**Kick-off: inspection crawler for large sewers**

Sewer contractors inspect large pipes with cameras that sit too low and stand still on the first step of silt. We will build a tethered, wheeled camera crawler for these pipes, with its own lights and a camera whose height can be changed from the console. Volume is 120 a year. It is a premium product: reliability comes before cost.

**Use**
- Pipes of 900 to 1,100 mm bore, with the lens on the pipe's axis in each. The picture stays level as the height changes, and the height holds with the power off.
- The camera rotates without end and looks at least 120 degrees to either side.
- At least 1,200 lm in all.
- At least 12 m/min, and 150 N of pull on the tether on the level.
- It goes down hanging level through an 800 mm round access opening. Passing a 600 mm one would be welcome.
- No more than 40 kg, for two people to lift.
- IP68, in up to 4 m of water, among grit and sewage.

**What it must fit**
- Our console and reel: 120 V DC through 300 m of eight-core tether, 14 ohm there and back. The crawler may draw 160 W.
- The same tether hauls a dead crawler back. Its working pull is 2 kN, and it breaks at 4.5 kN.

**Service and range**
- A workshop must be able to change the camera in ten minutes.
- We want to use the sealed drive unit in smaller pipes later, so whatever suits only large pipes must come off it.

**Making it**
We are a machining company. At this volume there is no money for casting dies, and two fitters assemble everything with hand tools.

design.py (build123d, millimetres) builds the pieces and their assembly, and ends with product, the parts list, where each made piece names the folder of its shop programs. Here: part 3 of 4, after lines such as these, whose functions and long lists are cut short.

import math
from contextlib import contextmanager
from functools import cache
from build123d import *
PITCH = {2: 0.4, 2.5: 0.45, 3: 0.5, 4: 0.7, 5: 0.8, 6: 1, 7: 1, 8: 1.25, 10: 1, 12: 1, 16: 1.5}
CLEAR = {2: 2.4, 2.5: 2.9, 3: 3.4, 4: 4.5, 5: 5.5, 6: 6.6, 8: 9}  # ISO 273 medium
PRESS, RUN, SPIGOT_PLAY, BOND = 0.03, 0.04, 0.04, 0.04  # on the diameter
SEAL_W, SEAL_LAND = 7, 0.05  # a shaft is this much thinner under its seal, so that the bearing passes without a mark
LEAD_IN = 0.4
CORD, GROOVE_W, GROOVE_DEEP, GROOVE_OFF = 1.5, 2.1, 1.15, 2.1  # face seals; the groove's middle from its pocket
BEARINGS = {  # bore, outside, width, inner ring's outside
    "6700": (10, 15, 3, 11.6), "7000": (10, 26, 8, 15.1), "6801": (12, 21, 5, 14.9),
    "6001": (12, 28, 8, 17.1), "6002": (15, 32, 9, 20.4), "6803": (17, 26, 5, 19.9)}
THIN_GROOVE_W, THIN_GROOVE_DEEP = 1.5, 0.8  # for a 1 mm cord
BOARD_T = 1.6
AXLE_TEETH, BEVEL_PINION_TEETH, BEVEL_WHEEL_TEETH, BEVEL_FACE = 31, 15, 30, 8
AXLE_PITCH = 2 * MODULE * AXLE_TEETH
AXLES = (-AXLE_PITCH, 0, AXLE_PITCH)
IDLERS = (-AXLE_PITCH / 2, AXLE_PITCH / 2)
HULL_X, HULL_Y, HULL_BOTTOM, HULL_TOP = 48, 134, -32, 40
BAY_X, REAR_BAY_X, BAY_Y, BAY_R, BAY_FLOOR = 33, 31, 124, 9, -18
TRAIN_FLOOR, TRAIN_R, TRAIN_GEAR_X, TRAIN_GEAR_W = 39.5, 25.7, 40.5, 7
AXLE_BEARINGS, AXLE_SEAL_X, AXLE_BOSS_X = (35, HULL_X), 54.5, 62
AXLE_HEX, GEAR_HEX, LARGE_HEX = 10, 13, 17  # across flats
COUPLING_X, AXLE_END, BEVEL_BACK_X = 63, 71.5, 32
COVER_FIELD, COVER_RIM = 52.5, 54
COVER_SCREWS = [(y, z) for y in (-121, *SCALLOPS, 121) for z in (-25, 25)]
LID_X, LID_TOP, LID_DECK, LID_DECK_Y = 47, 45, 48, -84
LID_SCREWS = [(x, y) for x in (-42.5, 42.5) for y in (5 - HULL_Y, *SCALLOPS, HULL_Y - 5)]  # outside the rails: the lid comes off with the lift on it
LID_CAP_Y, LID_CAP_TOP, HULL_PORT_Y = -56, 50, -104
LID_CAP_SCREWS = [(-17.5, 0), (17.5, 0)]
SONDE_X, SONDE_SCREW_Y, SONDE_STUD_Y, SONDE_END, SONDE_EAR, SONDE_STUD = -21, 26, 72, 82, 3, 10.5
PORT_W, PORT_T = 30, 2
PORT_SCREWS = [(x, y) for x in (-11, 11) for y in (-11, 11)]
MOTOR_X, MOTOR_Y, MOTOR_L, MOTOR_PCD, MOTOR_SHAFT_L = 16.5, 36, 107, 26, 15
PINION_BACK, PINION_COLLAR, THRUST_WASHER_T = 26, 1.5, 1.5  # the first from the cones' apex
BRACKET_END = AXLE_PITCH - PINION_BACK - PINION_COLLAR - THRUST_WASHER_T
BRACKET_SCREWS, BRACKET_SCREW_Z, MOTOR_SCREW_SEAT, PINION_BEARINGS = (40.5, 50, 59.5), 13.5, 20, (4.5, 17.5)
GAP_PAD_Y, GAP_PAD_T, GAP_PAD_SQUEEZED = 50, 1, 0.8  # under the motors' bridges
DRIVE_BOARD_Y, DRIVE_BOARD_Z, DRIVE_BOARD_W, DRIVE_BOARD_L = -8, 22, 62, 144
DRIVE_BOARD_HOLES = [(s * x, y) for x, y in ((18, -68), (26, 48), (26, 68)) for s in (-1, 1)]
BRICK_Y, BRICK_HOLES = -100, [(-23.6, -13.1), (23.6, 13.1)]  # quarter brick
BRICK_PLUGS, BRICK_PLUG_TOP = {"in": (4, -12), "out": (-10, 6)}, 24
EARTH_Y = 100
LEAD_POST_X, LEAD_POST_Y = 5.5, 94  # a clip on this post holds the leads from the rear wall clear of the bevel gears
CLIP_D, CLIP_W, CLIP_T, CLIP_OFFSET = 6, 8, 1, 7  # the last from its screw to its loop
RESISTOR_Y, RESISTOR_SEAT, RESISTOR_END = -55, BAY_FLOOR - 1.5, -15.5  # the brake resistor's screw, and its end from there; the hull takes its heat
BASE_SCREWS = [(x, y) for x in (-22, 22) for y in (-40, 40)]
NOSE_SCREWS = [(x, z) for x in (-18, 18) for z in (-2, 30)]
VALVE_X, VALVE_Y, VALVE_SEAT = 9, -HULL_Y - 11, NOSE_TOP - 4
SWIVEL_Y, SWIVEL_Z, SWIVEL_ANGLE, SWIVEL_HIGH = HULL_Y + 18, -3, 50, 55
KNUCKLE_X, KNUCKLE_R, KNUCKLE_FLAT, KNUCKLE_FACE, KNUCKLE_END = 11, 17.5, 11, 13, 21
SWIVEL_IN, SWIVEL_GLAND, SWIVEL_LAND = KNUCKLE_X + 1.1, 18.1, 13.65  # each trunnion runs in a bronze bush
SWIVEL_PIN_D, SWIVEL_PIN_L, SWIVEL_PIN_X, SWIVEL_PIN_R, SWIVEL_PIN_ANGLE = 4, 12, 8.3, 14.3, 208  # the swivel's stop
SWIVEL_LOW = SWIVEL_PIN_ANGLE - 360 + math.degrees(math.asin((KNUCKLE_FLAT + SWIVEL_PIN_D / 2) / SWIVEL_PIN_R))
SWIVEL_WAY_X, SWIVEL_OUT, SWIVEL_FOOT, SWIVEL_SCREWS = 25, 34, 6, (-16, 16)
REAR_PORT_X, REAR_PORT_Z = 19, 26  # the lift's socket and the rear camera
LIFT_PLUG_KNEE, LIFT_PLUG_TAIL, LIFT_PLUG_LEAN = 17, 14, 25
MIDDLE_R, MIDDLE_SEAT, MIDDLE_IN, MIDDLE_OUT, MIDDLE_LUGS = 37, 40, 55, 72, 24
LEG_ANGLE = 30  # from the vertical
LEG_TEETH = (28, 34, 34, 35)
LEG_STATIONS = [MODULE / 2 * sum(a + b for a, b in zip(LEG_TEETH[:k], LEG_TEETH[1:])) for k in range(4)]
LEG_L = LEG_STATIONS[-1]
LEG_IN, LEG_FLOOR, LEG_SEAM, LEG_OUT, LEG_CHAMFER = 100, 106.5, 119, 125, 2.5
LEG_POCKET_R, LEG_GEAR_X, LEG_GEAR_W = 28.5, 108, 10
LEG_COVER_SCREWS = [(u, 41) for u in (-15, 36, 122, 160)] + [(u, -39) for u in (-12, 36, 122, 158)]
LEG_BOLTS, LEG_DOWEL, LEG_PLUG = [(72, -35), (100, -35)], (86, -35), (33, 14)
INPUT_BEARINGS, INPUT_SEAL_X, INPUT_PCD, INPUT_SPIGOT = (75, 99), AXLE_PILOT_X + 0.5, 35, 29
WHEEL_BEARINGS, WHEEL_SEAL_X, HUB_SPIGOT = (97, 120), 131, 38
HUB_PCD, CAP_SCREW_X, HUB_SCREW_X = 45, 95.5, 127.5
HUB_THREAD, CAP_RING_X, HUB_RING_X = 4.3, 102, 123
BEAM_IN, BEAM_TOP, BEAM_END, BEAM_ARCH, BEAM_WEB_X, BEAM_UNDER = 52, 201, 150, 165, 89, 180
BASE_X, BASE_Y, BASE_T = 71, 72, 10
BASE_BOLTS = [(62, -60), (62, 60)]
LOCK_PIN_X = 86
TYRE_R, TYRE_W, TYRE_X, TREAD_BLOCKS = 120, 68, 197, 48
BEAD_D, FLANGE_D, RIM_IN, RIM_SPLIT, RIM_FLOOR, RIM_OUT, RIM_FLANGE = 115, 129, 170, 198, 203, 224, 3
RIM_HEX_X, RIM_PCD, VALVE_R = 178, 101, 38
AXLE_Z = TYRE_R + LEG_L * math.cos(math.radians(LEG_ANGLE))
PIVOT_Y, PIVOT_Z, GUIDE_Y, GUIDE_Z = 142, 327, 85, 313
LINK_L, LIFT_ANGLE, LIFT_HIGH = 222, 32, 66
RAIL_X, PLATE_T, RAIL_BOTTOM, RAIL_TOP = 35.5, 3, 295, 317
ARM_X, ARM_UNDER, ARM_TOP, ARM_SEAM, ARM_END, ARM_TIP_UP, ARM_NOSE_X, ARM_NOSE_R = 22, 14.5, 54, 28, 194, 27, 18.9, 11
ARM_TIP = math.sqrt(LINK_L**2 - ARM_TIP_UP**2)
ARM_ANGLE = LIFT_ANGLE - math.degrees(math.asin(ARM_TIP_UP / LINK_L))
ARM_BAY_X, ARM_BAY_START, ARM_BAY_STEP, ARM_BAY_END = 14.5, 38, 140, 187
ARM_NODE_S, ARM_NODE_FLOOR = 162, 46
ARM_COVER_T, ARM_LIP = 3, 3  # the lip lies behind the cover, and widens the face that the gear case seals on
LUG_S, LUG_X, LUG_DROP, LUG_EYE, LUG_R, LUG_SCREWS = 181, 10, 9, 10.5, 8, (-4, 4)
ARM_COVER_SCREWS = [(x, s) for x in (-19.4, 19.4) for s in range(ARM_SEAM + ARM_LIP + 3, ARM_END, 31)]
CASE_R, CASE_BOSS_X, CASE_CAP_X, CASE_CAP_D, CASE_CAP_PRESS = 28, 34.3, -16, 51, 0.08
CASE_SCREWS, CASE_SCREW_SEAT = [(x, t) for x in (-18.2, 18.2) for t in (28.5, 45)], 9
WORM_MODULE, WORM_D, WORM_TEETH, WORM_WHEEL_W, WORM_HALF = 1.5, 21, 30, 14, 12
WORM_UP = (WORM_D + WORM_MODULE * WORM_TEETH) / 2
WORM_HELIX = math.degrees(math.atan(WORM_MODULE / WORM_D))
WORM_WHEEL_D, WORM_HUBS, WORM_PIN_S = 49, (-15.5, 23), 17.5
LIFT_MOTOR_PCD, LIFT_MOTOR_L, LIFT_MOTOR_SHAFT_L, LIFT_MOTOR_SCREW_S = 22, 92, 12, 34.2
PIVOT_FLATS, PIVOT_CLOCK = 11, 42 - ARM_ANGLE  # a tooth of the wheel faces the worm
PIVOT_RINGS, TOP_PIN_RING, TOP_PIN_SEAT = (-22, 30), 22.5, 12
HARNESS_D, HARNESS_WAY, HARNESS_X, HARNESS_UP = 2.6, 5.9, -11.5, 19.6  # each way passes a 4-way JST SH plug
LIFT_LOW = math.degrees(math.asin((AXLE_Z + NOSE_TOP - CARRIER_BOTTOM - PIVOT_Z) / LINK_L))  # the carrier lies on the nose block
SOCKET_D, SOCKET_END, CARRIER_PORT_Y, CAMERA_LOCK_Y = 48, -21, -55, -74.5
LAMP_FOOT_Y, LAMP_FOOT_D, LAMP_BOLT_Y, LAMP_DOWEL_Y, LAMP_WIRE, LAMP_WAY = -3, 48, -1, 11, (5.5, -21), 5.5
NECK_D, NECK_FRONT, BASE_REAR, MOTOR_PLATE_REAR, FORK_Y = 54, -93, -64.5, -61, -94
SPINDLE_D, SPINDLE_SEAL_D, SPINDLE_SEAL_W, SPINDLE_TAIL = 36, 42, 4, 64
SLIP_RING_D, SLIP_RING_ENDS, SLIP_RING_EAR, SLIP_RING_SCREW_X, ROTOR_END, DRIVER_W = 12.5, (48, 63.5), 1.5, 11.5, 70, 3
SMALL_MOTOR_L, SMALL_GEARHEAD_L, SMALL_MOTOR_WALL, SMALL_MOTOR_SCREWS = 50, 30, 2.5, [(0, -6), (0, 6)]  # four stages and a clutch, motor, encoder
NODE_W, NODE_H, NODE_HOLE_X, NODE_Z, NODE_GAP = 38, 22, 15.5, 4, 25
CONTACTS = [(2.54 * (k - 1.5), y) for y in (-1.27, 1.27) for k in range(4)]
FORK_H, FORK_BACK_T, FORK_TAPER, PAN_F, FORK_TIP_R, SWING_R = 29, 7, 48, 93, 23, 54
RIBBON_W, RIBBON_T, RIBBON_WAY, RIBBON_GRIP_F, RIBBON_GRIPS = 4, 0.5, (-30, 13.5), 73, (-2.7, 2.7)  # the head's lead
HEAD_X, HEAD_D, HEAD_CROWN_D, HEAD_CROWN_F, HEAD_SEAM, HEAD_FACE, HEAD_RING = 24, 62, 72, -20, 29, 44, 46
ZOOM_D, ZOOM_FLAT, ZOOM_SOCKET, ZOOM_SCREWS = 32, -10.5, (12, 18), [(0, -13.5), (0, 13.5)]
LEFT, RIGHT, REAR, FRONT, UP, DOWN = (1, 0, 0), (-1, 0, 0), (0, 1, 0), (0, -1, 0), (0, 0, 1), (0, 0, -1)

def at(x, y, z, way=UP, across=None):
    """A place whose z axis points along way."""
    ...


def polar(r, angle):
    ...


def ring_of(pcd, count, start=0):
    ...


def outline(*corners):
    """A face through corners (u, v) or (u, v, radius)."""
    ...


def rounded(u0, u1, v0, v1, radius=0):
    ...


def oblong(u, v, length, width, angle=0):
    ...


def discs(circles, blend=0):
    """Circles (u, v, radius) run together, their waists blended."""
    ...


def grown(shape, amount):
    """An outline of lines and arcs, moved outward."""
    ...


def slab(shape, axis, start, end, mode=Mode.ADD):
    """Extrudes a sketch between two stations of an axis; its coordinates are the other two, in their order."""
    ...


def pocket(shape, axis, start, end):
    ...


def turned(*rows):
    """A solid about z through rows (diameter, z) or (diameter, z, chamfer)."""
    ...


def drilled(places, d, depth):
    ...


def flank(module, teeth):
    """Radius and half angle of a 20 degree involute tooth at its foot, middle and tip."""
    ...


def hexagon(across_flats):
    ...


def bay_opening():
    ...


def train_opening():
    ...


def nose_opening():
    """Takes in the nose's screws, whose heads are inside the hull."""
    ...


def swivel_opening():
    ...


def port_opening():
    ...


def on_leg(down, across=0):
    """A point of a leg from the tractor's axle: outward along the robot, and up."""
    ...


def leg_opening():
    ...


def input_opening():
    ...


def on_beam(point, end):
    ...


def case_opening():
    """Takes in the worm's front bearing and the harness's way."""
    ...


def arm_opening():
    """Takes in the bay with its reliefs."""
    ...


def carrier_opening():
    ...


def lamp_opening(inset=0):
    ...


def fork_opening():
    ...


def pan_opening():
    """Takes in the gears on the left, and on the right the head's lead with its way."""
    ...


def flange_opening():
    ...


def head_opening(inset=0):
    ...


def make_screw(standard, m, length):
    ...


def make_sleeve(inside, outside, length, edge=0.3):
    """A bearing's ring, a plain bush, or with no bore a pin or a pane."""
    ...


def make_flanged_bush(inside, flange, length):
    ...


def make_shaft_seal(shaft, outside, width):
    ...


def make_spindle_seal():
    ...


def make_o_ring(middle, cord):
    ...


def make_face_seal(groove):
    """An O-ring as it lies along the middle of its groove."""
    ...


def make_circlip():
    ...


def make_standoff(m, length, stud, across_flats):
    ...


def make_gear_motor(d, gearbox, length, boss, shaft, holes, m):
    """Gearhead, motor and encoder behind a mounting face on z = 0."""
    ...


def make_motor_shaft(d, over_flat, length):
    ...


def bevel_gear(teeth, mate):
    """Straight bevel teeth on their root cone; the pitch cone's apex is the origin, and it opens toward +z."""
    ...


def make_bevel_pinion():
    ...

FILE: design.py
def make_bevel_wheel():
    back = BEVEL_BACK_X - MOTOR_X
    with BuildPart() as wheel:
        add(bevel_gear(BEVEL_WHEEL_TEETH, BEVEL_PINION_TEETH))
        pocket(discs([(0, 0, 30)]), "z", REAR_BAY_X - 0.4 - MOTOR_X, back)
        slab(discs([(0, 0, 8.4)]), "z", back - 10, back)
        pocket(hexagon(AXLE_HEX), "z", 0, back)
    return wheel.part


def make_worm():  # single start, right hand
    lead, root, deep, slope = math.pi * WORM_MODULE, WORM_D / 2 - 1.25 * WORM_MODULE, 2.5 * WORM_MODULE, math.tan(math.radians(20))
    narrow, tip, (rear, front) = lead / 4 - deep / 2 * slope, WORM_D + 2 * WORM_MODULE, WORM_HUBS
    with BuildPart() as turn:
        with BuildLine() as path:
            Helix(lead, lead, WORM_D / 2)
        with BuildSketch(Plane.XZ):
            Polygon((root, -narrow), (root + deep, -narrow - deep * slope), (root + deep, narrow + deep * slope), (root, narrow), align=None)
        sweep(path=path.line, is_frenet=True)
    with BuildPart() as worm:
        add(turned((10, rear, LEAD_IN), (14.5, rear), (14.5, -WORM_HALF), (tip, -WORM_HALF, 1.5), (tip, WORM_HALF), (14.5, WORM_HALF), (14.5, front), (10, front, LEAD_IN)))
        for k in range(-3, 3):
            add(Pos(0, 0, k * lead) * turn.part, mode=Mode.SUBTRACT)
        drilled([at(8, 0, WORM_PIN_S, LEFT)], 3, 16)
    return worm.part


def make_worm_wheel():
    half, side = WORM_WHEEL_W / 2, [polar(r, 180 / WORM_TEETH - a) for r, a in flank(WORM_MODULE, WORM_TEETH)]
    side, hob = [(WORM_MODULE * (WORM_TEETH / 2 - 1.25), side[0][1]), *side, (side[-1][0] + 1.2, side[-1][1] + 0.6)], Axis((WORM_UP + 5, 0, 0), REAR)
    with BuildPart() as gap:  # a tooth's gap wraps round the worm; an oversize hob keeps the load off the edges
        revolve(outline(*[(u, -v) for u, v in side], *reversed(side)).rotate(hob, -50), hob, 100)
    with BuildPart() as wheel:
        add(turned((0, -half), (WORM_WHEEL_D, -half), (WORM_WHEEL_D, half), (0, half)))
        Torus(WORM_UP, WORM_D / 2 - WORM_MODULE, mode=Mode.SUBTRACT)  # the throat
        with PolarLocations(0, WORM_TEETH, 180 / WORM_TEETH):
            add(Rot(-WORM_HELIX, 0, 0) * gap.part, mode=Mode.SUBTRACT)
        pocket(hexagon(LARGE_HEX), "z", -half, half)
    return wheel.part


def tyre_section(wall):
    half, crown = TYRE_W / 2 - wall, TYRE_R - wall
    bead, base = (RIM_OUT - RIM_IN) / 2 - RIM_FLANGE - wall, BEAD_D / 2
    side = [(base, bead), (FLANGE_D / 2 + 1, bead), (78, half, 20 - wall), (crown - 6, half, 21 - wall)]
    return Plane.XZ * outline(*[(c[0], -c[1], *c[2:]) for c in side], (crown + 1.3, 0, 62), *reversed(side))


def make_tyre():
    with BuildPart() as notch:
        slab(outline((TYRE_R - 3, 10), (TYRE_R + 2, 10), (TYRE_R + 2, 37), (TYRE_R - 24, 37), (TYRE_R - 20, 31), (TYRE_R - 8, 22)), "y", -1.8, 1.8)
    with BuildPart() as sipe:
        slab(rounded(TYRE_R - 2.5, TYRE_R + 2, -10, 10), "y", -0.6, 0.6)
    with BuildPart() as tyre:
        revolve(tyre_section(0) - tyre_section(5), Axis.Z)
        for s in (-1, 1):  # the sidewall's kerb rib
            add(turned(*[(d, s * (TYRE_W / 2 + rise)) for d, rise in ((178, -1), (182, 0.8), (185, 0.8), (189, -1))]))
        for z in (-11, -3.5, 3.5, 11):
            pocket(discs([(0, 0, TYRE_R + 2)]) - discs([(0, 0, TYRE_R - 3.5)]), "z", z - 1.2, z + 1.2)
        with PolarLocations(0, TREAD_BLOCKS, 2):
            add([notch.part, Rot(180, 0, 180 / TREAD_BLOCKS) * notch.part, Rot(0, 0, 90 / TREAD_BLOCKS) * sipe.part], mode=Mode.SUBTRACT)
    return tyre.part


def make_inner_tube():
    level = RIM_SPLIT + 4.5 - TYRE_X
    with BuildPart() as tube:
        revolve(tyre_section(5.2), Axis.Z)
        revolve(Plane.XZ * grown(Plane.XZ.to_local_coords(tyre_section(5.2)), -1.5), Axis.Z, mode=Mode.SUBTRACT)
        slab(discs([(0, level, 3.5)]), "x", VALVE_R, BEAD_D / 2 + 1)
        slab(discs([(VALVE_R, 0, 4)]), "z", level - 4, level + 16)  # bent valve with its cap
    return tube.part


def make_strut_tube():
    with BuildPart() as tube:
        slab(discs([(0, 0, 4.5)]) + rounded(0, 9, -3, 3), "z", -2, 2)
        with Locations(at(0, 0, 0, LEFT)):
            add(turned((0, 8), (10, 8, 1), (10, 66, 1), (4.1, 66), (4.1, 12), (0, 12)))
        drilled([at(0, 0, 2)], 5.1, 4)
    return tube.part


def make_strut_rod():
    with BuildPart() as rod:
        slab(discs([(0, 0, 4.5)]) + rounded(0, 8, -3, 3), "z", -2, 2)
        with Locations(at(0, 0, 0, LEFT)):
            add(turned((0, 7), (7.5, 7), (7.5, 9), (4, 9), (4, 60), (0, 60)))
        drilled([at(0, 0, 2)], 5.1, 4)
    return rod.part


def make_fitting(m, stud, head, height, across_flats=0, slot=0):
    """A valve, plug, socket or sensor that screws in up to its shoulder on z = 0."""
    with BuildPart() as fitting:
        add(turned((0, -stud), (m, -stud, 0.6), (m, 0), (head, 0), (head, height, 0.8), (0, height)))
        if across_flats:
            slab(hexagon(across_flats) - discs([(0, 0, head / 2 - 1)]), "z", 0, height / 3)
        if slot:
            pocket(rounded(-head, head, -slot / 2, slot / 2), "z", height - slot, height)
    return fitting.part


def make_lift_plug():
    with BuildPart() as plug:  # angled, and moulded onto the harness
        add(turned((0, 9), (8, 9), (8, 4), (10, 4, 0.5), (10, 12, 0.5), (9, 12), (9, LIFT_PLUG_KNEE + 5, 1.5), (0, LIFT_PLUG_KNEE + 5)))
        slab(discs([(0, LIFT_PLUG_KNEE, 3)]), "y", -LIFT_PLUG_TAIL, 0)
    return plug.part


def make_sonde():
    with BuildPart() as sonde:  # its ferrite rod lies along the pipe, outside the hull's metal
        slab(outline((-6, 0), (6, 0), (6, 11, 4), (-6, 11, 4)), "y", SONDE_SCREW_Y + 4, SONDE_END)
        slab(rounded(-6, 6, SONDE_SCREW_Y - 4, SONDE_SCREW_Y + 8, 3), "z", 0, SONDE_EAR)
        drilled([at(0, SONDE_SCREW_Y, SONDE_EAR)], CLEAR[3], SONDE_EAR)
        slab(discs([(0, SONDE_STUD_Y, 4)]), "z", -SONDE_STUD, 0)  # hollow, with its sealing ring
    return sonde.part


def make_gap_pad():
    with BuildPart() as pad:
        slab(rounded(-21, 21, -9, 9), "z", 0, GAP_PAD_T)
    return pad.part


def make_thin_nut():
    with BuildPart() as nut:
        slab(hexagon(13), "z", 0, 4)
        add(turned((8, 0), (13, 0), (15.2, 0.9), (15.2, 3.1), (13, 4), (8, 4)), mode=Mode.INTERSECT)
    return nut.part


def make_spring_contacts():
    reach = SOCKET_END - MOTOR_PLATE_REAR - NODE_GAP - 2 * BOARD_T
    with BuildPart() as contacts:  # as fitted, with its pins pressed in by 1
        slab(rounded(-5.1, 5.1, -2.5, 2.5), "z", 0, reach - 2)
        slab(discs([(x, y, 0.55) for x, y in CONTACTS]), "z", reach - 2, reach)
    return contacts.part


def make_tether_plug():
    with BuildPart() as plug:
        add(turned((0, 21), (18, 21), (18, 8), (24, 8, 1), (24, 26, 1), (19, 26), (19, 46), (13, 52), (12, 74, 1), (0, 74)))
    return plug.part


def make_converter():
    with BuildPart() as brick:
        slab(rounded(-29, 29, -18.5, 18.5, 2), "z", 0, 13)
        drilled([at(x, y, 13) for x, y in BRICK_HOLES], CLEAR[3], 13)
        slab(rounded(-19, 19, -18.5, 18.5), "z", 13, 13 + BOARD_T)  # its filter board, with a capacitor and two sockets
        slab(discs([(10, 6, 6)]) + [rounded(x - 6, x + 6, y - 3, y + 3) for x, y in BRICK_PLUGS.values()], "z", 13 + BOARD_T, BRICK_PLUG_TOP)
    return brick.part


def make_brake_resistor():
    with BuildPart() as resistor:  # TO-247; its legs, soldered to its lead and sleeved
        slab(rounded(-7.9, 7.9, RESISTOR_END, 5.2), "z", 0, 5)
        drilled([at(0, 0, 5)], 3.6, 5)
    return resistor.part


def make_ring_terminal():
    with BuildPart() as terminal:
        slab(discs([(0, 0, 3)]) + rounded(-1.8, 1.8, 0, 10) - discs([(0, 0, 1.6)]), "z", 0, 0.8)
        slab(discs([(0, 2, 1.7)]), "y", 5, 10)
    return terminal.part


def make_cable_clip():
    outside = CLIP_D / 2 + CLIP_T
    loop = (-CLIP_OFFSET, outside)
    with BuildPart() as clip:
        slab(discs([(*loop, outside)]) + rounded(-CLIP_OFFSET, CLIP_W / 2, 0, 2 * CLIP_T) - discs([(*loop, CLIP_D / 2)]), "y", -CLIP_W / 2, CLIP_W / 2)
        drilled([at(0, 0, 2 * CLIP_T)], CLEAR[3], 2 * CLIP_T)
    return clip.part


def make_slip_ring_stator():
    (rear, nose), d = SLIP_RING_ENDS, SLIP_RING_D - 0.05
    with BuildPart() as stator:
        add(turned((0, rear), (d, rear, 0.3), (d, nose, 0.3), (0, nose)))
        slab(oblong(0, 0, 2 * SLIP_RING_SCREW_X + 5, 5), "z", -MOTOR_PLATE_REAR - SLIP_RING_EAR, -MOTOR_PLATE_REAR)
        drilled([at(s * SLIP_RING_SCREW_X, 0, -MOTOR_PLATE_REAR) for s in (-1, 1)], CLEAR[2], SLIP_RING_EAR)
        drilled([at(0, 0, nose)], 5.1, nose - rear - 2)
    return stator.part


def make_slip_ring_rotor():
    rear, nose = SLIP_RING_ENDS[0] + 2, SLIP_RING_ENDS[1] + 0.2
    with BuildPart() as rotor:
        add(turned((0, rear), (5, rear), (5, nose), (6, nose), (6, ROTOR_END, 0.3), (0, ROTOR_END)))
        slab(oblong(0, 0, 11.8, DRIVER_W), "z", nose, SPINDLE_TAIL + 1.2)  # its driver
    return rotor.part


def make_zoom_module():
    with BuildPart() as module:
        add(turned((0, -26), (ZOOM_D, -26, 1), (ZOOM_D, HEAD_SEAM), (19, HEAD_SEAM), (19, 41, 0.5), (15, 41), (10, 39.5), (0, 39.5)))
        pocket(rounded(-ZOOM_D, ZOOM_FLAT, -ZOOM_D, ZOOM_D), "z", -26, HEAD_SEAM)
        slab(rounded(ZOOM_FLAT - 3.5, ZOOM_FLAT, -7, 7), "z", *ZOOM_SOCKET)  # sockets: the bus from behind, the light's lead in front
        drilled([at(x, y, HEAD_SEAM) for x, y in ZOOM_SCREWS], 2, 4)
    return module.part


def make_reflector():
    with BuildPart() as reflector:
        add(turned((26, 0), (28.5, 0), (28.5, 0.8), (27, 0.8), (20, 12), (19, 12)))
    return reflector.part


# The parts list, and the order in which the pieces go together
ALUMINIUM, STAINLESS, GEAR_STEEL, CASE_STEEL = "aluminium 6061-T6", "stainless steel 316", "alloy steel 42CrMo4", "case-hardening steel 16MnCr5"
SHAFT_STEEL = "stainless steel 420"  # martensitic, from tempered bar, as a sewage pump's shaft is
MADE = {
    (ALUMINIUM, "aluminium"): [
        "Hull", "Side cover", "Nose block", "Motor bracket", "Leg", "Mirrored leg", "Leg cover", "Mirrored leg cover", "Inner rim", "Outer rim", "Base plate",
        "Gear case", "Case cap", "Arm", "Arm cover", "Strap lug", "Carrier", "Left carrier cover", "Right carrier cover", "Lamp housing", "Lamp front", "Camera base", "Motor plate",
        "Fork back", "Fork", "Left fork cover", "Right fork cover", "Head shell", "Swivel block"],
    (ALUMINIUM, "black paint"): ["Lid", "Port plate"],
    (ALUMINIUM, "grey anodised aluminium"): ["Side beam"],
    (STAINLESS, "stainless steel"): [
        "Lid cap", "Port plug", "Tether knuckle", "Middle hub", "End cap", "Input hub", "Bearing cap", "Wheel hub",
        "Lowering pin", "Guide rod", "Link tie", "Link pin", "Strut sleeve", "Pivot shaft", "Top pin", "Spindle", "Cheek cap", "Trunnion", "Pan gear", "Bezel",
        "Rail", "Guide link", "Seal retainer"],
    (SHAFT_STEEL, "stainless steel"): ["Axle", "Drive axle", "Input shaft", "Wheel shaft"],
    (GEAR_STEEL, "blackened steel"): ["Axle gear", "Axle idler", "Input gear", "Leg idler", "Wheel gear", "Worm shaft"],
    (CASE_STEEL, "steel"): ["Pinion shaft"],
    ("brass C360", "brass"): ["Rotate gear", "Rotate pinion", "Pan pinion"],
    ("acetal (POM)", "white plastic"): ["Pan idler"],
    ("rubber NBR", "black rubber"): ["Middle tyre"],
    ("FR4", "green plastic"): ["Drive board", "Node board", "Contact board", "Head board", "Lamp board"]}
PIECES = {name: {"folder": name.lower().replace(" ", "_"), "material": material, "finish": finish} for (material, finish), names in MADE.items() for name in names}
MAKERS = {name: globals()["make_" + piece["folder"]] for name, piece in PIECES.items()}
PLACES, BODIES, JOINS, JOINTS, COUPLES, LOOPS, STOPS, BENCH = {}, {"frame": []}, [], [], [], [], [], [[]]


def thread(m, start, end, place=(0, 0), male=False):
    return {"male": male, "d": m, "pitch": PITCH[m], "from": [*place, start], "to": [*place, end]}


def buy(name, description, maker, *sizes, **more):
    PIECES[name], MAKERS[name] = {"bought": description, **more}, lambda: maker(*sizes)


def buy_gear_motor(name, description, grams, d, gearbox, length, boss, shaft, holes, m):
    buy(name, description, make_gear_motor, d, gearbox, length, boss, shaft[0], holes, m, material="steel", finish="steel", grams=grams,
        threads=[thread(m, 0, -2 * m, p) for p in holes])
    buy(name + " shaft", description, make_motor_shaft, *shaft, material="steel", finish="steel")

def list_bought_parts():
    rubber, stainless, pane = dict(material="rubber NBR", finish="black rubber"), dict(material="stainless steel 316", finish="stainless steel"), dict(material="glass", finish="clear")
    hard = dict(material="bearing steel 100Cr6", finish="steel")
    buy_gear_motor("Drive motor", "planetary gear motor 32 mm, 24 V, 50 W, 111:1, 50 rpm, 5.5 N m, encoder", 470, 32, 43, MOTOR_L, 16, (8, 7, MOTOR_SHAFT_L), ring_of(MOTOR_PCD, 4, 45), 3)
    buy_gear_motor("Lift motor", "planetary gear motor 28 mm, 24 V, 12 W, 30 rpm, 1.2 N m, encoder", 240, 28, 38, LIFT_MOTOR_L, 14, (6, 5.5, LIFT_MOTOR_SHAFT_L), ring_of(LIFT_MOTOR_PCD, 4, 45), 2.5)
    buy_gear_motor("Camera motor", "planetary gear motor 16 mm, 24 V, 1.5 W, 650:1, 10 rpm, 0.25 N m, slip clutch, encoder", 46, 16, SMALL_GEARHEAD_L, SMALL_MOTOR_L, 6, (3, 2.5, 7), SMALL_MOTOR_SCREWS, 2)
    buy("Bevel pinion", "bevel gear module 1.5, 15 teeth, hardened, D bore 8", make_bevel_pinion, material=CASE_STEEL, finish="steel")
    buy("Bevel wheel", "bevel gear module 1.5, 30 teeth, hardened, hexagon bore 10", make_bevel_wheel, material=CASE_STEEL, finish="steel")
    buy("Worm", "worm module 1.5, single start, pitch diameter 21, hardened and ground, bore 10", make_worm, material=CASE_STEEL, finish="steel")
    buy("Worm wheel", "throated worm wheel module 1.5, 30 teeth, centre distance 33, hexagon bore 17", make_worm_wheel, material="phosphor bronze", finish="bronze")
    for number, (inside, outside, width, split) in BEARINGS.items():
        kind = {"6700": "open thin section", "7000": "angular contact"}.get(number)
        sold_as = f"{kind} ball bearing {number}, {inside} x {outside} x {width}" if kind else f"BEARING {number}"
        buy(f"Bearing {number} inner", sold_as, make_sleeve, inside, split, width, 0.1, **hard)
        buy(f"Bearing {number} outer", sold_as, make_sleeve, split + 0.1, outside, width, 0.1 if number == "6700" else 0.3, **hard)
    for shaft, outside in ((12, 22), (15, 26), (17, 30)):
        buy(f"Shaft seal {shaft}", f"rotary shaft seal {shaft} x {outside} x {SEAL_W}, type DC, two sprung lips back to back, 1 bar either way, nbr", make_shaft_seal, shaft, outside, SEAL_W, **rubber)
    buy("Spindle seal", f"rotary PTFE seal {SPINDLE_D} x {SPINDLE_SEAL_D} x {SPINDLE_SEAL_W}, two lips with light springs, rim grooved for an O-ring, drag 0.1 N m", make_spindle_seal,
        material="PTFE", finish="dark grey plastic")
    buy("Shaft seal 10", "rotary shaft seal 10 x 14 x 3, two lips back to back, 1 bar either way, nbr", make_shaft_seal, 10, 14, 3, **rubber)
    for inside, length in ((8, 8), (8, 10), (12, 10)):
        number = f"HK{inside:02d}{length:02d}"
        buy(f"Needle bearing {number}", f"drawn cup needle bearing {number}, {inside} x {inside + 4} x {length}", make_sleeve, inside + RUN, inside + 4, length, **hard)
    buy("Thrust washer", f"PTFE-faced thrust washer 12 x 24 x {THRUST_WASHER_T}", make_sleeve, 12.2, 24, THRUST_WASHER_T, material="sintered bronze", finish="bronze")
    for length in (16, 20):
        buy(f"Idler pin 8x{length}", f"hardened dowel pin 8 m6 x {length}, steel, ISO 8734", make_sleeve, 0, 8, length, 0.5, **hard)
    for d, length in ((3, 8), (3, 14), (SWIVEL_PIN_D, SWIVEL_PIN_L), (8, 16)):
        buy(f"Dowel {d}x{length}", f"ISO2338 {d}x{length}", make_sleeve, 0, d, length, min(0.5, d / 10), **stainless)
    buy("Pivot bush 8", "flanged plain bush 8 x 10 x 4, flange 15, plastic", make_flanged_bush, 8, 15, 4, material="filled pa6 with solid lubricant", finish="dark grey plastic")
    for inside, flange, length in ((14, 22, 7), (15, 23, 9)):  # pressed in with sealant, so that no water passes behind them
        buy(f"Pivot bush {inside}", f"flanged plain bush {inside} x {inside + 2} r6 x {length}, flange {flange}, solid bronze", make_flanged_bush, inside, flange, length,
            material="phosphor bronze", finish="bronze")
    for name, opening in (("Lid", bay_opening), ("Side", train_opening), ("Nose", nose_opening), ("Block", swivel_opening), ("Port", port_opening), ("Leg", leg_opening),
                          ("Input", input_opening), ("Case", case_opening), ("Arm", arm_opening), ("Carrier", carrier_opening), ("Flange", flange_opening), ("Lamp", lamp_opening),
                          ("Fork", fork_opening), ("Cheek", pan_opening), ("Bezel", head_opening)):
        groove = grown(opening(), GROOVE_OFF).face().outer_wire()
        buy(f"{name} O ring", f"O-ring NBR 70, {round(groove.length / math.pi - CORD - 0.1)} x {CORD}, laid in a groove", make_face_seal, groove, **rubber)
    for name, size, middle, cord in (("Lid cap", 26, 27.2, 1), ("Base", 45, 46.85, 1.5), ("Spindle", 40, 41.2, 1), ("Swivel", 13.5, 14.83, 1.5), ("Spigot", 36, 37.2, 1),
                                     ("Pivot", 13, 14.2, 1), ("Top pin", 12, 13.2, 1), ("Stem", 9, 10.1, 1), ("Small", 4, 5, 1)):
        buy(f"{name} O ring", f"O-ring NBR 70, {size} x {cord}", make_o_ring, middle, cord, **rubber)
    for m, length, stud, flats in ((3, DRIVE_BOARD_Z - BAY_FLOOR, 6, 5.5), (2, NODE_GAP, 3, 4), (2, 5, 3, 4)):
        buy(f"Standoff M{m}x{length}", f"brass spacer post M{m} x {length} with a {stud} mm stud", make_standoff, m, length, stud, flats,
            material="brass", finish="brass", threads=[thread(m, 0, -stud, male=True), thread(m, length, length - 2 * m)])
    for name, description, sizes, finish in (
            ("Fill valve", "gas fill valve M8 with sealing cap", (8, 8, 13, 3, 0, 1.4), "stainless steel"),
            ("Relief valve", "pressure relief valve M8, 0.8 bar", (8, 8, 14, 3), "black plastic"),
            ("Camera valve", "gas fill valve M6 with sealing cap", (6, 6, 10, 6.5, 0, 1.4), "stainless steel"),
            ("Grease plug", "slotted screw plug M5", (5, 5, 9, 2.5, 0, 1.2), "stainless steel"),
            ("Lift socket", "circular connector M8 A, 8 pins, IP68, 30 V 1.5 A, with its angled plug", (8, 9, 8, 9, 10), "stainless steel"),
            ("Rear camera", "sealed camera module M8 with ring light, 12 V 1 W", (8, 9, 14, 9), "black plastic"),
            ("Tether socket", "underwater towing connector, 8 contacts, 300 V 6 A, M16 x 1.5, the tether's aramid braid potted in the plug's cone, working pull 2 kN, breaking pull 4.5 kN", (16, 8, 18, 21, 24), "stainless steel")):
        buy(name, description + ", with its sealing ring", make_fitting, *sizes, material=stainless["material"], finish=finish, threads=[thread(sizes[0], 0, -sizes[1], male=True)])
    buy("Lift plug", PIECES["Lift socket"]["bought"], make_lift_plug, material="PBT-GF30", finish="black plastic")
    buy("Tether plug", PIECES["Tether socket"]["bought"], make_tether_plug, **stainless)
    tyre, strut, slip_ring = "pneumatic tyre 240 x 70 with inner tube, block tread, 75 kg", "gas spring with eyes 4/10, stroke 36, length 112, 80 N", "capsule slip ring 12.5 mm with flange and driver, 8 ways, 2 A"
    buy("Tyre", tyre, make_tyre, material="rubber", finish="black rubber", grams=620)
    buy("Inner tube", tyre, make_inner_tube, material="butyl rubber", finish="black rubber", grams=130)
    buy("Strut tube", strut, make_strut_tube, material="stainless steel 304", finish="black paint", grams=22)
    buy("Strut rod", strut, make_strut_rod, material="stainless steel 304", finish="chrome", grams=8)
    buy("Slip ring stator", slip_ring, make_slip_ring_stator, material="PBT-GF30", finish="black plastic", grams=4)
    buy("Slip ring rotor", slip_ring, make_slip_ring_rotor, material="PBT-GF30", finish="black plastic", grams=2)
    buy("Harness potting", "soft polyurethane potting, which can be picked out", make_sleeve, HARNESS_D, 7 - BOND, 5, material="TPU", finish="black rubber")
    for outside, length in ((6, 14), (7, 9), (7, 14), (9, 15.5)):
        buy(f"Cable bush {outside}x{length}", f"slit nylon cable bush {outside - 1} x {outside} x {length}", make_sleeve, outside - 1, outside - 0.1, length, 0.1, material="PA6", finish="white plastic")
    buy("Lead grommet", f"cable seal {LAMP_WAY} x 8 for a 1.8 mm cable", make_sleeve, 1.8, LAMP_WAY + 0.6, 8, **rubber)
    buy("Grip sleeve", "silicone sleeve 3 x 5 x 4", make_sleeve, 2.8, 5, RIBBON_W, 0.1, material="silicone", finish="grey rubber")
    buy("Blanking plug", "blanking plug 7 x 3", make_sleeve, 0, 6.95, 3, **rubber)
    buy("Circlip", "shaft circlip DIN 471 12 x 1, groove 11.5 x 1.1", make_circlip, material="spring steel", finish="blackened steel")
    buy("Converter", "isolated quarter-brick DC/DC converter 58 x 37, input 43 to 160 V, output 24 V, 200 W, at least 85% efficient, short-circuit proof, with its input filter and two keyed sockets",
        make_converter, material="aluminium", finish="black plastic", grams=90)
    buy("Brake resistor", "thick-film power resistor TO-247, 10 ohm, 100 W, insulated back, with a plugged lead", make_brake_resistor, material="PBT-GF30", finish="black plastic", grams=4)
    buy("Gap pad", f"thermal gap pad 42 x 18 x {GAP_PAD_T}, 5 W/m K", make_gap_pad, material="silicone", finish="grey rubber")
    buy("Spring contacts", "spring contact header, 2 x 4 ways, pitch 2.54, 2 A, stroke 1.4", make_spring_contacts, material="PBT-GF30", finish="black plastic", grams=2)
    buy("Thin nut M8", "ISO4035 M8", make_thin_nut, **stainless)
    buy("Earth terminal", "crimp ring terminal M3, DIN 46234", make_ring_terminal, material="copper", finish="steel")
    buy("Cable clip", f"nylon cable clamp (P-clip) for a {CLIP_D} mm bundle, {CLIP_W} wide, for an M3 screw", make_cable_clip, material="PA6", finish="white plastic")
    buy("Toothed washer", "toothed lock washer DIN 6798 A 3.2", turned, (3.2, 0), (6, 0), (6, 0.4), (3.2, 0.4), **stainless)
    buy("Sonde coil", "potted locating sonde 33 kHz, tuned ferrite rod with its oscillator, 12 V 1 W", make_sonde, material="PBT-GF30", finish="black plastic", grams=22,
        threads=[thread(8, -2, -SONDE_STUD, (0, SONDE_STUD_Y), male=True)])
    buy("Zoom module", "camera module, 10x optical zoom, CAN control, dimmer output, 24 V 2.5 W", make_zoom_module, material="aluminium", finish="black plastic", grams=95,
        threads=[thread(2, HEAD_SEAM, HEAD_SEAM - 4, p) for p in ZOOM_SCREWS])
    buy("Lens window", "sapphire window 28 x 3", make_sleeve, 0, 28, 3, **pane)
    buy("LED window", "toughened glass window 9 x 2", make_sleeve, 0, 9, 2, **pane)
    buy("Light guide", "polished acrylic light pipe 6 x 9", make_sleeve, 0, 6, 9, 0.1, material="acrylic", finish="clear")
    buy("Lamp window", "toughened glass window 31 x 3", make_sleeve, 0, 31, 3, **pane)
    buy("Reflector", "LED reflector 28.5 mm, wide beam", make_reflector, material="PC", finish="chrome")


def facing(place, sense=1):
    return tuple(round(v, 6) for v in Plane(place).z_dir * sense)


def copy_of(piece, place, body):
    PLACES.setdefault(piece, []).append(place)
    name = f"{piece}-{len(PLACES[piece])}"
    BODIES.setdefault(body, []).append(name)
    return name


def step(names, way=None, travel=30, **more):
    BENCH[-1].append({"put": list(names), **({"from": list(way), "travel": travel} if way and BENCH[-1] else {}), **more})


def fit(piece, place, body="frame", way=1, travel=30, press=None, glue=None, **more):
    """Puts one copy in; way is a direction, or 1 or -1 along the copy's own z."""
    name = copy_of(piece, place, body)
    step([name], None if "path" in more else facing(place, way) if way in (1, -1) else way, travel, **more)
    JOINS.extend([name, other, how] for other, how in ((press, "press"), (glue, "glue")) if other)
    return name


def screws(size, places, body="frame"):
    """A4 screws, all set in medium thread locker."""
    standard, rest = size.split(" M")
    m, length = map(float, rest.split("x"))
    name = {"ISO4762": "Cap screw", "ISO10642": "Countersunk screw", "ISO7380": "Button screw", "ISO4017": "Hexagon bolt"}[standard] + " M" + rest
    buy(name, size, make_screw, standard, m, length, material=STAINLESS, finish="stainless steel")
    step([copy_of(name, place, body) for place in places], facing(places[0]), length + 2)


@contextmanager
def aside(name, way=None, travel=60, **more):
    """A group that is built on the bench, and then put in as one."""
    BENCH.append([])
    yield
    steps = BENCH.pop()
    first = not BENCH[-1]
    BENCH[-1].append({"group": name, "steps": steps})
    step(["@" + name], None if first else way, travel, **more)


def bearing(number, place, fixed, turning, way=1, travel=30, housing=None, shaft=None):
    """Presses a bearing into a housing or onto a shaft, by the ring that is tight; the other ring slides."""
    outer, inner = copy_of(f"Bearing {number} outer", place, fixed), copy_of(f"Bearing {number} inner", place, turning)
    step([outer, inner], facing(place, way), travel)
    JOINS.extend([ring, other, "press"] for ring, other in ((outer, housing), (inner, shaft)) if other)


def gear_motor(piece, place, turn, fixed, turning, **more):
    step([copy_of(piece, place, fixed), copy_of(piece + " shaft", place * Rot(0, 0, turn), turning)], None if more else facing(place, -1), 70, **more)
    return f"{piece} shaft-{len(PLACES[piece])}"


def hinge(body, on, place, sense=1, **more):
    JOINTS.append({"name": body, "type": "hinge", "on": on, "moves": body, "at": list(place.position), "axis": facing(place, sense), **more})


def mesh(follower, driver, ratio, between):
    COUPLES.append({"follows": follower, "drive": driver, "ratio": ratio, "between": between})


def in_mesh(teeth, toward):
    """How far each gear of a straight train is turned, if the first is not."""
    turns = [0]
    for a, b in zip(teeth, teeth[1:]):
        turns.append((toward + 180 - 180 / b + (toward - turns[-1]) * a / b) % (360 / b))
    return turns


TRACTOR = Pos(0, 0, AXLE_Z)
SIDES = {1: "left", -1: "right"}
ARM = Pos(0, PIVOT_Y, PIVOT_Z) * Rot(-ARM_ANGLE, 0, 0)
CARRIER = Pos((ARM * Pos(0, -ARM_TIP, ARM_TIP_UP)).position)
SPINDLE = CARRIER * at(0, 0, 0, FRONT)
FORK = CARRIER * Pos(0, FORK_Y, 0)
HEAD = FORK * at(0, -PAN_F, 0, FRONT)
SWIVEL = TRACTOR * at(0, SWIVEL_Y, SWIVEL_Z, LEFT) * Rot(0, 0, SWIVEL_ANGLE)
SOCKET = SWIVEL * at(KNUCKLE_FACE, 0, 0, LEFT)
LIFT_SOCKET = TRACTOR * at(-REAR_PORT_X, HULL_Y, REAR_PORT_Z, REAR) * Rot(0, 0, -LIFT_PLUG_LEAN)
NODES = {  # each board's body: where its standoffs stand, and their length
    "lift": (ARM * at(0, -ARM_NODE_S, ARM_NODE_FLOOR, DOWN, REAR), 5),
    "carrier": (CARRIER * at(0, MOTOR_PLATE_REAR, NODE_Z, REAR), NODE_GAP),
    "rotate": (FORK * at(0, -FORK_BACK_T, 0, FRONT), 5)}
IN_GROOVE = GROOVE_DEEP / 2


def side_of(s):
    return TRACTOR * at(0, 0, 0, (s, 0, 0), (0, s, 0))


def corner(s, y):
    return f"{SIDES[s]} {'front' if y < 0 else 'rear' if y else 'middle'}"


def build_gear_train(s, hull):
    side, gears, axles = side_of(s), {}, {}
    for y in AXLES:
        here, body = side * Pos(s * y, 0), corner(s, y) + " axle"
        with aside(body, facing(side)):
            axles[y] = fit("Drive axle" if y > 0 else "Axle", here, body)
            gears[y] = body, fit("Axle gear", here * Pos(0, 0, TRAIN_GEAR_X), body, travel=40, press=axles[y])
            number, x = ("6001", BEVEL_BACK_X) if y > 0 else ("6801", AXLE_BEARINGS[0])
            bearing(number, here * Pos(0, 0, x), "frame", body, -1, shaft=axles[y])
            bearing("6801", here * Pos(0, 0, AXLE_BEARINGS[1]), "frame", body, shaft=axles[y])
    for y in IDLERS:
        here, body = side * Pos(s * y, 0), corner(s, y) + " idler"
        fit("Idler pin 8x16", here * Pos(0, 0, TRAIN_FLOOR - 5), press=hull)
        with aside(body, facing(side)):
            gears[y] = body, fit("Axle idler", here, body)
            fit("Needle bearing HK0808", here * Pos(0, 0, (TRAIN_FLOOR + HULL_X) / 2 - 4), body, press=gears[y][1])
    row = sorted(gears, reverse=True)
    for y in row:
        hinge(gears[y][0], "frame", TRACTOR * at(s * HULL_X, y, 0, LEFT))
    for a, b in zip(row, row[1:]):
        mesh(gears[b][0], gears[a][0], -1, [gears[b][1], gears[a][1]])
    fit("Side O ring", side * Pos(0, 0, HULL_X - IN_GROOVE))
    cover = fit("Side cover", side)
    screws("ISO10642 M3x10", [side * Pos(y, z, COVER_FIELD) for y, z in COVER_SCREWS])
    for y in AXLES:
        fit("Shaft seal 12", side * Pos(s * y, 0, AXLE_SEAL_X), press=cover)
    fit("Bevel wheel", side * Pos(s * AXLE_PITCH, 0, MOTOR_X), gears[AXLE_PITCH][0], press=axles[AXLE_PITCH], path=[[-s * 10.3, 0, 0], [0, 0, 70]])


def build_port(place, body):
    fit("Port plate", place, body)
    screws("ISO7380 M2.5x6", [place * Pos(x, y, PORT_T) for x, y in PORT_SCREWS], body)
    fit("Port O ring", place * Pos(0, 0, -IN_GROOVE), body)
    fit("Port plug", place, body)


def build_swivel():
    body = "tether swivel"
    with aside(body, REAR):
        knuckle = fit("Tether knuckle", SWIVEL, body)
        step([copy_of(piece, SOCKET, body) for piece in ("Tether socket", "Tether plug")], facing(SOCKET))  # screwed in before its cores are led out through the trunnions
        for s in SIDES:
            place = TRACTOR * Pos(0, SWIVEL_Y, SWIVEL_Z) * Rot(0, 90 - 90 * s, 0)
            fit("Cable bush 7x9", place * at(KNUCKLE_END - 9, 0, 0, LEFT), body, glue=knuckle)
            with aside(f"{SIDES[s]} swivel block", (s, 0, 0)):
                block = fit("Swivel block", place)
                ring = fit("Swivel O ring", place * at(SWIVEL_GLAND + GROOVE_W / 2, 0, 0, RIGHT))
                fit("Pivot bush 14", place * at(SWIVEL_IN, 0, 0, RIGHT), press=block)
                fit("Dowel 4x12", place * at(SWIVEL_PIN_X, *polar(SWIVEL_PIN_R, s * SWIVEL_PIN_ANGLE), LEFT), way=-1, glue=block)  # m6 in H7, so set in retaining compound
            fit("Cable bush 7x14", place * at(SWIVEL_WAY_X, -4.2, 0, FRONT), glue=block)
            fit("Block O ring", place * at(SWIVEL_WAY_X, HULL_Y - SWIVEL_Y + IN_GROOVE, 0, FRONT))
    screws("ISO4762 M5x12", [TRACTOR * at(s * SWIVEL_WAY_X, HULL_Y + SWIVEL_FOOT, SWIVEL_Z + z, REAR) for s in SIDES for z in SWIVEL_SCREWS])
    hinge(body, "frame", SWIVEL, range=[SWIVEL_LOW - SWIVEL_ANGLE, SWIVEL_HIGH - SWIVEL_ANGLE], holds_by=[ring, knuckle])
    STOPS.extend({"joint": body, "at": end - SWIVEL_ANGLE, "between": [knuckle, "Dowel 4x12-1"]} for end in (SWIVEL_LOW, SWIVEL_HIGH))


def build_tractor():
    hull = fit("Hull", TRACTOR)
    with aside("nose", FRONT):
        fit("Nose block", TRACTOR)
        fit("Nose O ring", TRACTOR * at(0, -HULL_Y - IN_GROOVE, 0, FRONT), way=-1)
        for s, valve in ((1, "Fill valve"), (-1, "Relief valve")):
            fit(valve, TRACTOR * Pos(s * VALVE_X, VALVE_Y, VALVE_SEAT))
    screws("ISO4762 M5x20", [TRACTOR * at(x, -BAY_Y, z, REAR) for x, z in NOSE_SCREWS])
    for s in SIDES:
        build_gear_train(s, hull)
    fit("Brake resistor", TRACTOR * Pos(0, RESISTOR_Y, RESISTOR_SEAT), travel=70)
    screws("ISO4762 M3x10", [TRACTOR * Pos(0, RESISTOR_Y, RESISTOR_SEAT + 5)])
    with aside("motors", path=[[0, -9, 0], [0, 0, 70]]):
        bracket = fit("Motor bracket", TRACTOR)
        for k, s in enumerate(SIDES, 1):
            face, body, turn = TRACTOR * at(s * MOTOR_X, MOTOR_Y, 0, REAR), f"{SIDES[s]} motor", 90 + 90 * s
            for z in PINION_BEARINGS:
                fit("Needle bearing HK1210", face * Pos(0, 0, z), press=bracket)
            motor = gear_motor("Drive motor", face, turn, "frame", body)
            screws("ISO4762 M3x25", [face * Pos(u, v, MOTOR_SCREW_SEAT) for u, v in ring_of(MOTOR_PCD, 4, 45)])
            with aside(f"{SIDES[s]} pinion", REAR, 40):  # bonded onto the motor's shaft while both lie in their bearings
                shaft = fit("Pinion shaft", face * Rot(0, 0, turn), body, glue=motor)
                pinion = fit("Bevel pinion", TRACTOR * at(s * MOTOR_X, AXLE_PITCH, 0, FRONT) * Rot(0, 0, turn), body, -1, glue=shaft)
                fit("Thrust washer", face * Pos(0, 0, BRACKET_END - MOTOR_Y), way=-1)
            hinge(body, "frame", face)
            mesh(body, corner(s, 1) + " axle", s * BEVEL_WHEEL_TEETH / BEVEL_PINION_TEETH, [pinion, f"Bevel wheel-{k}"])
    screws("ISO4762 M5x40", [TRACTOR * Pos(0, y, BRACKET_SCREW_Z) for y in BRACKET_SCREWS])
    fit("Converter", TRACTOR * Pos(0, BRICK_Y, BAY_FLOOR), travel=60)
    screws("ISO4762 M3x20", [TRACTOR * Pos(x, BRICK_Y + y, BAY_FLOOR + 13) for x, y in BRICK_HOLES])
    for x, y in DRIVE_BOARD_HOLES[:2]:
        fit("Standoff M3x40", TRACTOR * Pos(x, DRIVE_BOARD_Y + y, BAY_FLOOR), travel=70)
    fit("Gap pad", TRACTOR * Pos(0, GAP_PAD_Y, DRIVE_BOARD_Z - GAP_PAD_SQUEEZED), glue=bracket)
    fit("Drive board", TRACTOR * Pos(0, DRIVE_BOARD_Y, DRIVE_BOARD_Z))
    screws("ISO4762 M3x6", [TRACTOR * Pos(x, DRIVE_BOARD_Y + y, DRIVE_BOARD_Z + BOARD_T) for x, y in DRIVE_BOARD_HOLES])
    build_swivel()
    fit("Earth terminal", TRACTOR * Pos(0, EARTH_Y, BAY_FLOOR), travel=60)
    fit("Toothed washer", TRACTOR * Pos(0, EARTH_Y, BAY_FLOOR + 0.8), travel=60)
    screws("ISO4762 M3x6", [TRACTOR * Pos(0, EARTH_Y, BAY_FLOOR + 1.2)])
    fit("Rear camera", TRACTOR * at(REAR_PORT_X, HULL_Y, REAR_PORT_Z, REAR))
    step([copy_of(piece, LIFT_SOCKET, "frame") for piece in ("Lift socket", "Lift plug")], REAR)
    fit("Standoff M3x40", TRACTOR * Pos(LEAD_POST_X, LEAD_POST_Y, BAY_FLOOR), travel=70)
    fit("Cable clip", TRACTOR * Pos(LEAD_POST_X, LEAD_POST_Y, DRIVE_BOARD_Z))
    screws("ISO4762 M3x6", [TRACTOR * Pos(LEAD_POST_X, LEAD_POST_Y, DRIVE_BOARD_Z + 2 * CLIP_T)])
    fit("Lid O ring", TRACTOR * Pos(0, 0, HULL_TOP - IN_GROOVE))
    with aside("lid", UP):
        fit("Lid", TRACTOR)
        with aside("lid cap", UP):
            fit("Lid cap", TRACTOR * Pos(0, LID_CAP_Y))
            fit("Lid cap O ring", TRACTOR * Pos(0, LID_CAP_Y, LID_TOP - 2.15), way=-1)
        screws("ISO10642 M3x10", [TRACTOR * Pos(x, LID_CAP_Y + y, LID_CAP_TOP) for x, y in LID_CAP_SCREWS])
        fit("Sonde coil", TRACTOR * Pos(SONDE_X, 0, LID_TOP))
        screws("ISO7380 M3x8", [TRACTOR * Pos(SONDE_X, SONDE_SCREW_Y, LID_TOP + SONDE_EAR)])
        fit("Thin nut M8", TRACTOR * at(SONDE_X, SONDE_STUD_Y, HULL_TOP, DOWN))
        build_port(TRACTOR * Pos(0, HULL_PORT_Y, LID_DECK), "frame")
    screws("ISO10642 M3x10", [TRACTOR * Pos(x, y, LID_TOP) for x, y in LID_SCREWS])
    for s in SIDES:
        side, body = side_of(s), corner(s, 0) + " axle"
        with aside(f"{SIDES[s]} middle wheel", facing(side)):
            fit("Middle tyre", side, body, glue=fit("Middle hub", side, body))
        fit("End cap", side * Pos(0, 0, MIDDLE_OUT), body)
        screws("ISO10642 M5x12", [side * Pos(0, 0, MIDDLE_OUT + 4)], body)


def leg_shafts(s, hand):
    """Where the four shafts of a leg lie, each turned into mesh."""
    turns = in_mesh(LEG_TEETH, hand * LEG_ANGLE - 90)
    return [side_of(s) * Pos(hand * (AXLE_PITCH + on_leg(u)[0]), on_leg(u)[1]) * Rot(0, 0, turn) for u, turn in zip(LEG_STATIONS, turns)]


def build_leg(s, hand):
    name, place, shafts = corner(s, s * hand), side_of(s) * Pos(hand * AXLE_PITCH, 0), leg_shafts(s, hand)
    spot = lambda point, z=0: place * Pos(hand * on_leg(*point)[0], on_leg(*point)[1], z)
    bodies, foot = [f"{name} {part}" for part in ("axle", "upper idler", "lower idler", "wheel")], spot((LEG_L, 0))
    leg = fit("Leg" if hand > 0 else "Mirrored leg", place)
    fit("Dowel 8x16", spot(LEG_DOWEL, LEG_IN - 8), way=-1, press=leg)
    fit("Input O ring", place * Pos(0, 0, LEG_IN + IN_GROOVE), way=-1)
    with aside(f"{name} input", facing(place, -1)):
        hub = fit("Input hub", place)
        with aside(f"{name} input shaft", facing(place), 45):
            shaft = fit("Input shaft", place, bodies[0])
            for x, way in zip(INPUT_BEARINGS, (-1, 1)):
                bearing("6803", place * Pos(0, 0, x), "frame", bodies[0], way, shaft=shaft)
        fit("Shaft seal 17", place * Pos(0, 0, INPUT_SEAL_X), way=-1, press=hub)
    screws("ISO10642 M3x12", [place * Pos(u, v, LEG_FLOOR) for u, v in ring_of(INPUT_PCD, 3, 90)])
    gears = [fit("Input gear", place * Pos(0, 0, LEG_GEAR_X), bodies[0], press=shaft)]
    with aside(f"{name} bearing cap", facing(place, -1)):
        fit("Bearing cap", foot)
        fit("Spigot O ring", foot * Pos(0, 0, CAP_RING_X))
    screws("ISO4762 M3x8", [foot * at(u, v, CAP_SCREW_X, DOWN) for u, v in ring_of(HUB_PCD, 3, 90)])
    for k in (1, 2):
        fit("Idler pin 8x20", shafts[k] * Pos(0, 0, LEG_FLOOR - 4), press=leg)
        with aside(bodies[k], facing(place)):
            gears.append(fit("Leg idler", shafts[k], bodies[k]))
            fit("Needle bearing HK0810", shafts[k] * Pos(0, 0, LEG_GEAR_X), bodies[k], press=gears[k])
    with aside(f"{name} wheel shaft", facing(place)):
        shaft = fit("Wheel shaft", shafts[3], bodies[3])
        gears.append(fit("Wheel gear", shafts[3] * Pos(0, 0, LEG_GEAR_X), bodies[3], -1, press=shaft))
        for x, way in zip(WHEEL_BEARINGS, (-1, 1)):
            bearing("6002", foot * Pos(0, 0, x), "frame", bodies[3], way, 80, shaft=shaft)
    fit("Leg O ring", place * (Pos(0, 0, LEG_SEAM - IN_GROOVE) if hand > 0 else at(0, 0, LEG_SEAM - IN_GROOVE, DOWN, RIGHT)), way=hand, travel=70)
    fit("Leg cover" if hand > 0 else "Mirrored leg cover", place, travel=80)
    screws("ISO4762 M3x10", [spot(p, LEG_OUT - 3) for p in LEG_COVER_SCREWS])
    with aside(f"{name} wheel hub", facing(place), 80):
        hub = fit("Wheel hub", foot)
        fit("Spigot O ring", foot * Pos(0, 0, HUB_RING_X), way=-1)
    screws("ISO4762 M3x6", [foot * Pos(u, v, HUB_SCREW_X) for u, v in ring_of(HUB_PCD, 3, 90)])
    fit("Shaft seal 15", foot * Pos(0, 0, WHEEL_SEAL_X), travel=70, press=hub)
    fit("Grease plug", spot(LEG_PLUG, LEG_IN) * Rot(180, 0, 0))
    for k in (1, 2, 3):
        hinge(bodies[k], "frame", shafts[k] * Pos(0, 0, LEG_GEAR_X), s)
        a, b = (k - 1, k) if s * hand > 0 else (k, k - 1)  # each side's train is reckoned from its rear wheel
        mesh(bodies[a], bodies[b], -LEG_TEETH[b] / LEG_TEETH[a], [gears[a], gears[b]])


def build_carriage():
    fit("Base plate", Pos(), way=-1)
    screws("ISO4762 M6x25", [at(x, y, BEAM_TOP - BASE_T + 7.5, DOWN) for x, y in BASE_SCREWS])
    for s in SIDES:
        place, outward = Rot(0, 0, 90 - 90 * s), (s, 0, 0)
        with aside(f"{SIDES[s]} side beam", outward):
            fit("Side beam", place)
            fit("Lowering pin", place * Pos(LOCK_PIN_X, 0, BEAM_TOP))
        screws("ISO4762 M8x20", [place * Pos(x, y, BEAM_TOP) for x, y in BASE_BOLTS])
        for hand in (1, -1):  # each leg finds its place on the side cover's pilot before it is bolted
            with aside(corner(s, s * hand) + " leg", outward):
                build_leg(s, hand)
            screws("ISO4762 M8x20", [place * at(BEAM_WEB_X, *on_beam(p, hand), RIGHT) for p in LEG_BOLTS])


def build_wheels():
    wheels = []
    for s in SIDES:
        for hand in (1, -1):
            place, body = leg_shafts(s, hand)[3] * Rot(0, 0, 180), corner(s, s * hand) + " wheel"
            with aside(body, facing(place)):
                fit("Inner rim", place, body)
                tyre = [copy_of(piece, place * Pos(0, 0, TYRE_X), body) for piece in ("Tyre", "Inner tube")]
                step(tyre, facing(place), 60)
                fit("Outer rim", place, body, travel=50)
                screws("ISO10642 M4x35", [place * at(u, v, RIM_IN, DOWN) for u, v in ring_of(RIM_PCD, 4, 45)], body)
            screws("ISO10642 M6x16", [place * Pos(0, 0, RIM_FLOOR)], body)
            wheels.append([body, tyre[0]])
    return wheels


def build_arm():
    pivot, along = at(0, PIVOT_Y, PIVOT_Z, LEFT) * Rot(0, 0, PIVOT_CLOCK), ARM * at(0, 0, WORM_UP, FRONT)
    arm = fit("Arm", ARM, "lift")
    gear_motor("Lift motor", ARM * at(0, -ARM_BAY_START, WORM_UP, REAR), 90, "lift", "worm", path=[list(Plane(along).z_dir * 14), list(Plane(ARM).z_dir * -50)])
    screws("ISO4762 M2.5x8", [along * at(u, v, LIFT_MOTOR_SCREW_S, DOWN) for u, v in ring_of(LIFT_MOTOR_PCD, 4, 45)], "lift")
    with aside("gear case", facing(along, -1)):
        case = fit("Gear case", ARM, "lift")
        fit("Pivot bush 15", ARM * at(CASE_BOSS_X, 0, 0, LEFT), "lift", press=case)
        bearing("7000", along * Pos(0, 0, WORM_HUBS[0] - 8), "lift", "worm", travel=55)
        with aside("pivot shaft", RIGHT, 70):  # the harness's free end goes through the open case's way ahead of it
            wheel = fit("Worm wheel", pivot, travel=50, press=fit("Pivot shaft", pivot))
            for z, way in zip(PIVOT_RINGS, (-1, 1)):
                fit("Pivot O ring", pivot * Pos(0, 0, z), way=way)
            with aside("case cap", RIGHT, 40):
                cap = fit("Case cap", ARM * at(0, 0, 0, RIGHT), "lift", press=case)
                fit("Pivot bush 15", ARM * at(-25.5, 0, 0, RIGHT), "lift", press=cap)
            # Only now, with the bush past the outer slot and both slots in view, is the harness threaded and potted.
            fit("Harness potting", pivot * Pos(0, 0, PIVOT_RINGS[0] - 2.5), way=-1, glue="Pivot shaft-1")
        with aside("worm", facing(along), 55, lead=math.pi * WORM_MODULE, at=list(along.position)):
            place = along * Rot(0, 0, -90)
            shaft, worm = fit("Worm shaft", place, "worm"), fit("Worm", place, "worm", travel=55)
            fit("Dowel 3x14", place * at(-7, 0, WORM_PIN_S, LEFT), "worm", press=shaft)
            bearing("7000", along * Pos(0, 0, WORM_HUBS[1]), "lift", "worm")
        fit("Case O ring", ARM * at(0, IN_GROOVE - ARM_SEAM, 0, FRONT), "lift")
    screws("ISO4762 M3x45", [ARM * at(x, CASE_SCREW_SEAT, t, REAR) for x, t in CASE_SCREWS], "lift")
    build_node("lift")
    under = ARM_UNDER - ARM_COVER_T
    with aside("arm cover", facing(ARM, -1)):
        fit("Arm cover", ARM * Pos(0, 0, under), "lift")
        fit("Arm O ring", ARM * Pos(0, 0, ARM_UNDER - IN_GROOVE), "lift")
        lug = ARM * Pos(0, -LUG_S, under)
        with aside("strap lug", facing(lug, -1)):
            fit("Strap lug", lug, "lift")
            for x in LUG_SCREWS:
                fit("Small O ring", lug * Pos(x, 0, -THIN_GROOVE_DEEP / 2), "lift")
        screws("ISO4762 M3x8", [lug * Pos(x, 0, ARM_COVER_T) for x in LUG_SCREWS], "lift")
        for s in SIDES:
            screws("ISO7380 M5x6", [lug * at(s * LUG_X, 0, -LUG_EYE, (s, 0, 0))], "lift")
    screws("ISO7380 M2.5x8", [ARM * at(x, -s, under, DOWN) for x, s in ARM_COVER_SCREWS], "lift")
    fit("Blanking plug", ARM * at(0, 4 - ARM_TIP - ARM_NOSE_R, ARM_TIP_UP, FRONT), "lift", glue=arm)
    fit("Blanking plug", pivot * Pos(0, 0, 0.4 - RAIL_X - PLATE_T), way=-1, glue="Pivot shaft-1")
    hinge("lift", "frame", pivot, -1, range=[LIFT_LOW - LIFT_ANGLE, LIFT_HIGH - LIFT_ANGLE])
    STOPS.extend({"joint": "lift", "at": end - LIFT_ANGLE, "between": pair} for end, pair in ((LIFT_LOW, ["Carrier-1", "Nose block-1"]), (LIFT_HIGH, [case, "Lid-1"])))
    hinge("worm", "lift", along)
    mesh("worm", "lift", -WORM_TEETH, [worm, wheel])
    return arm
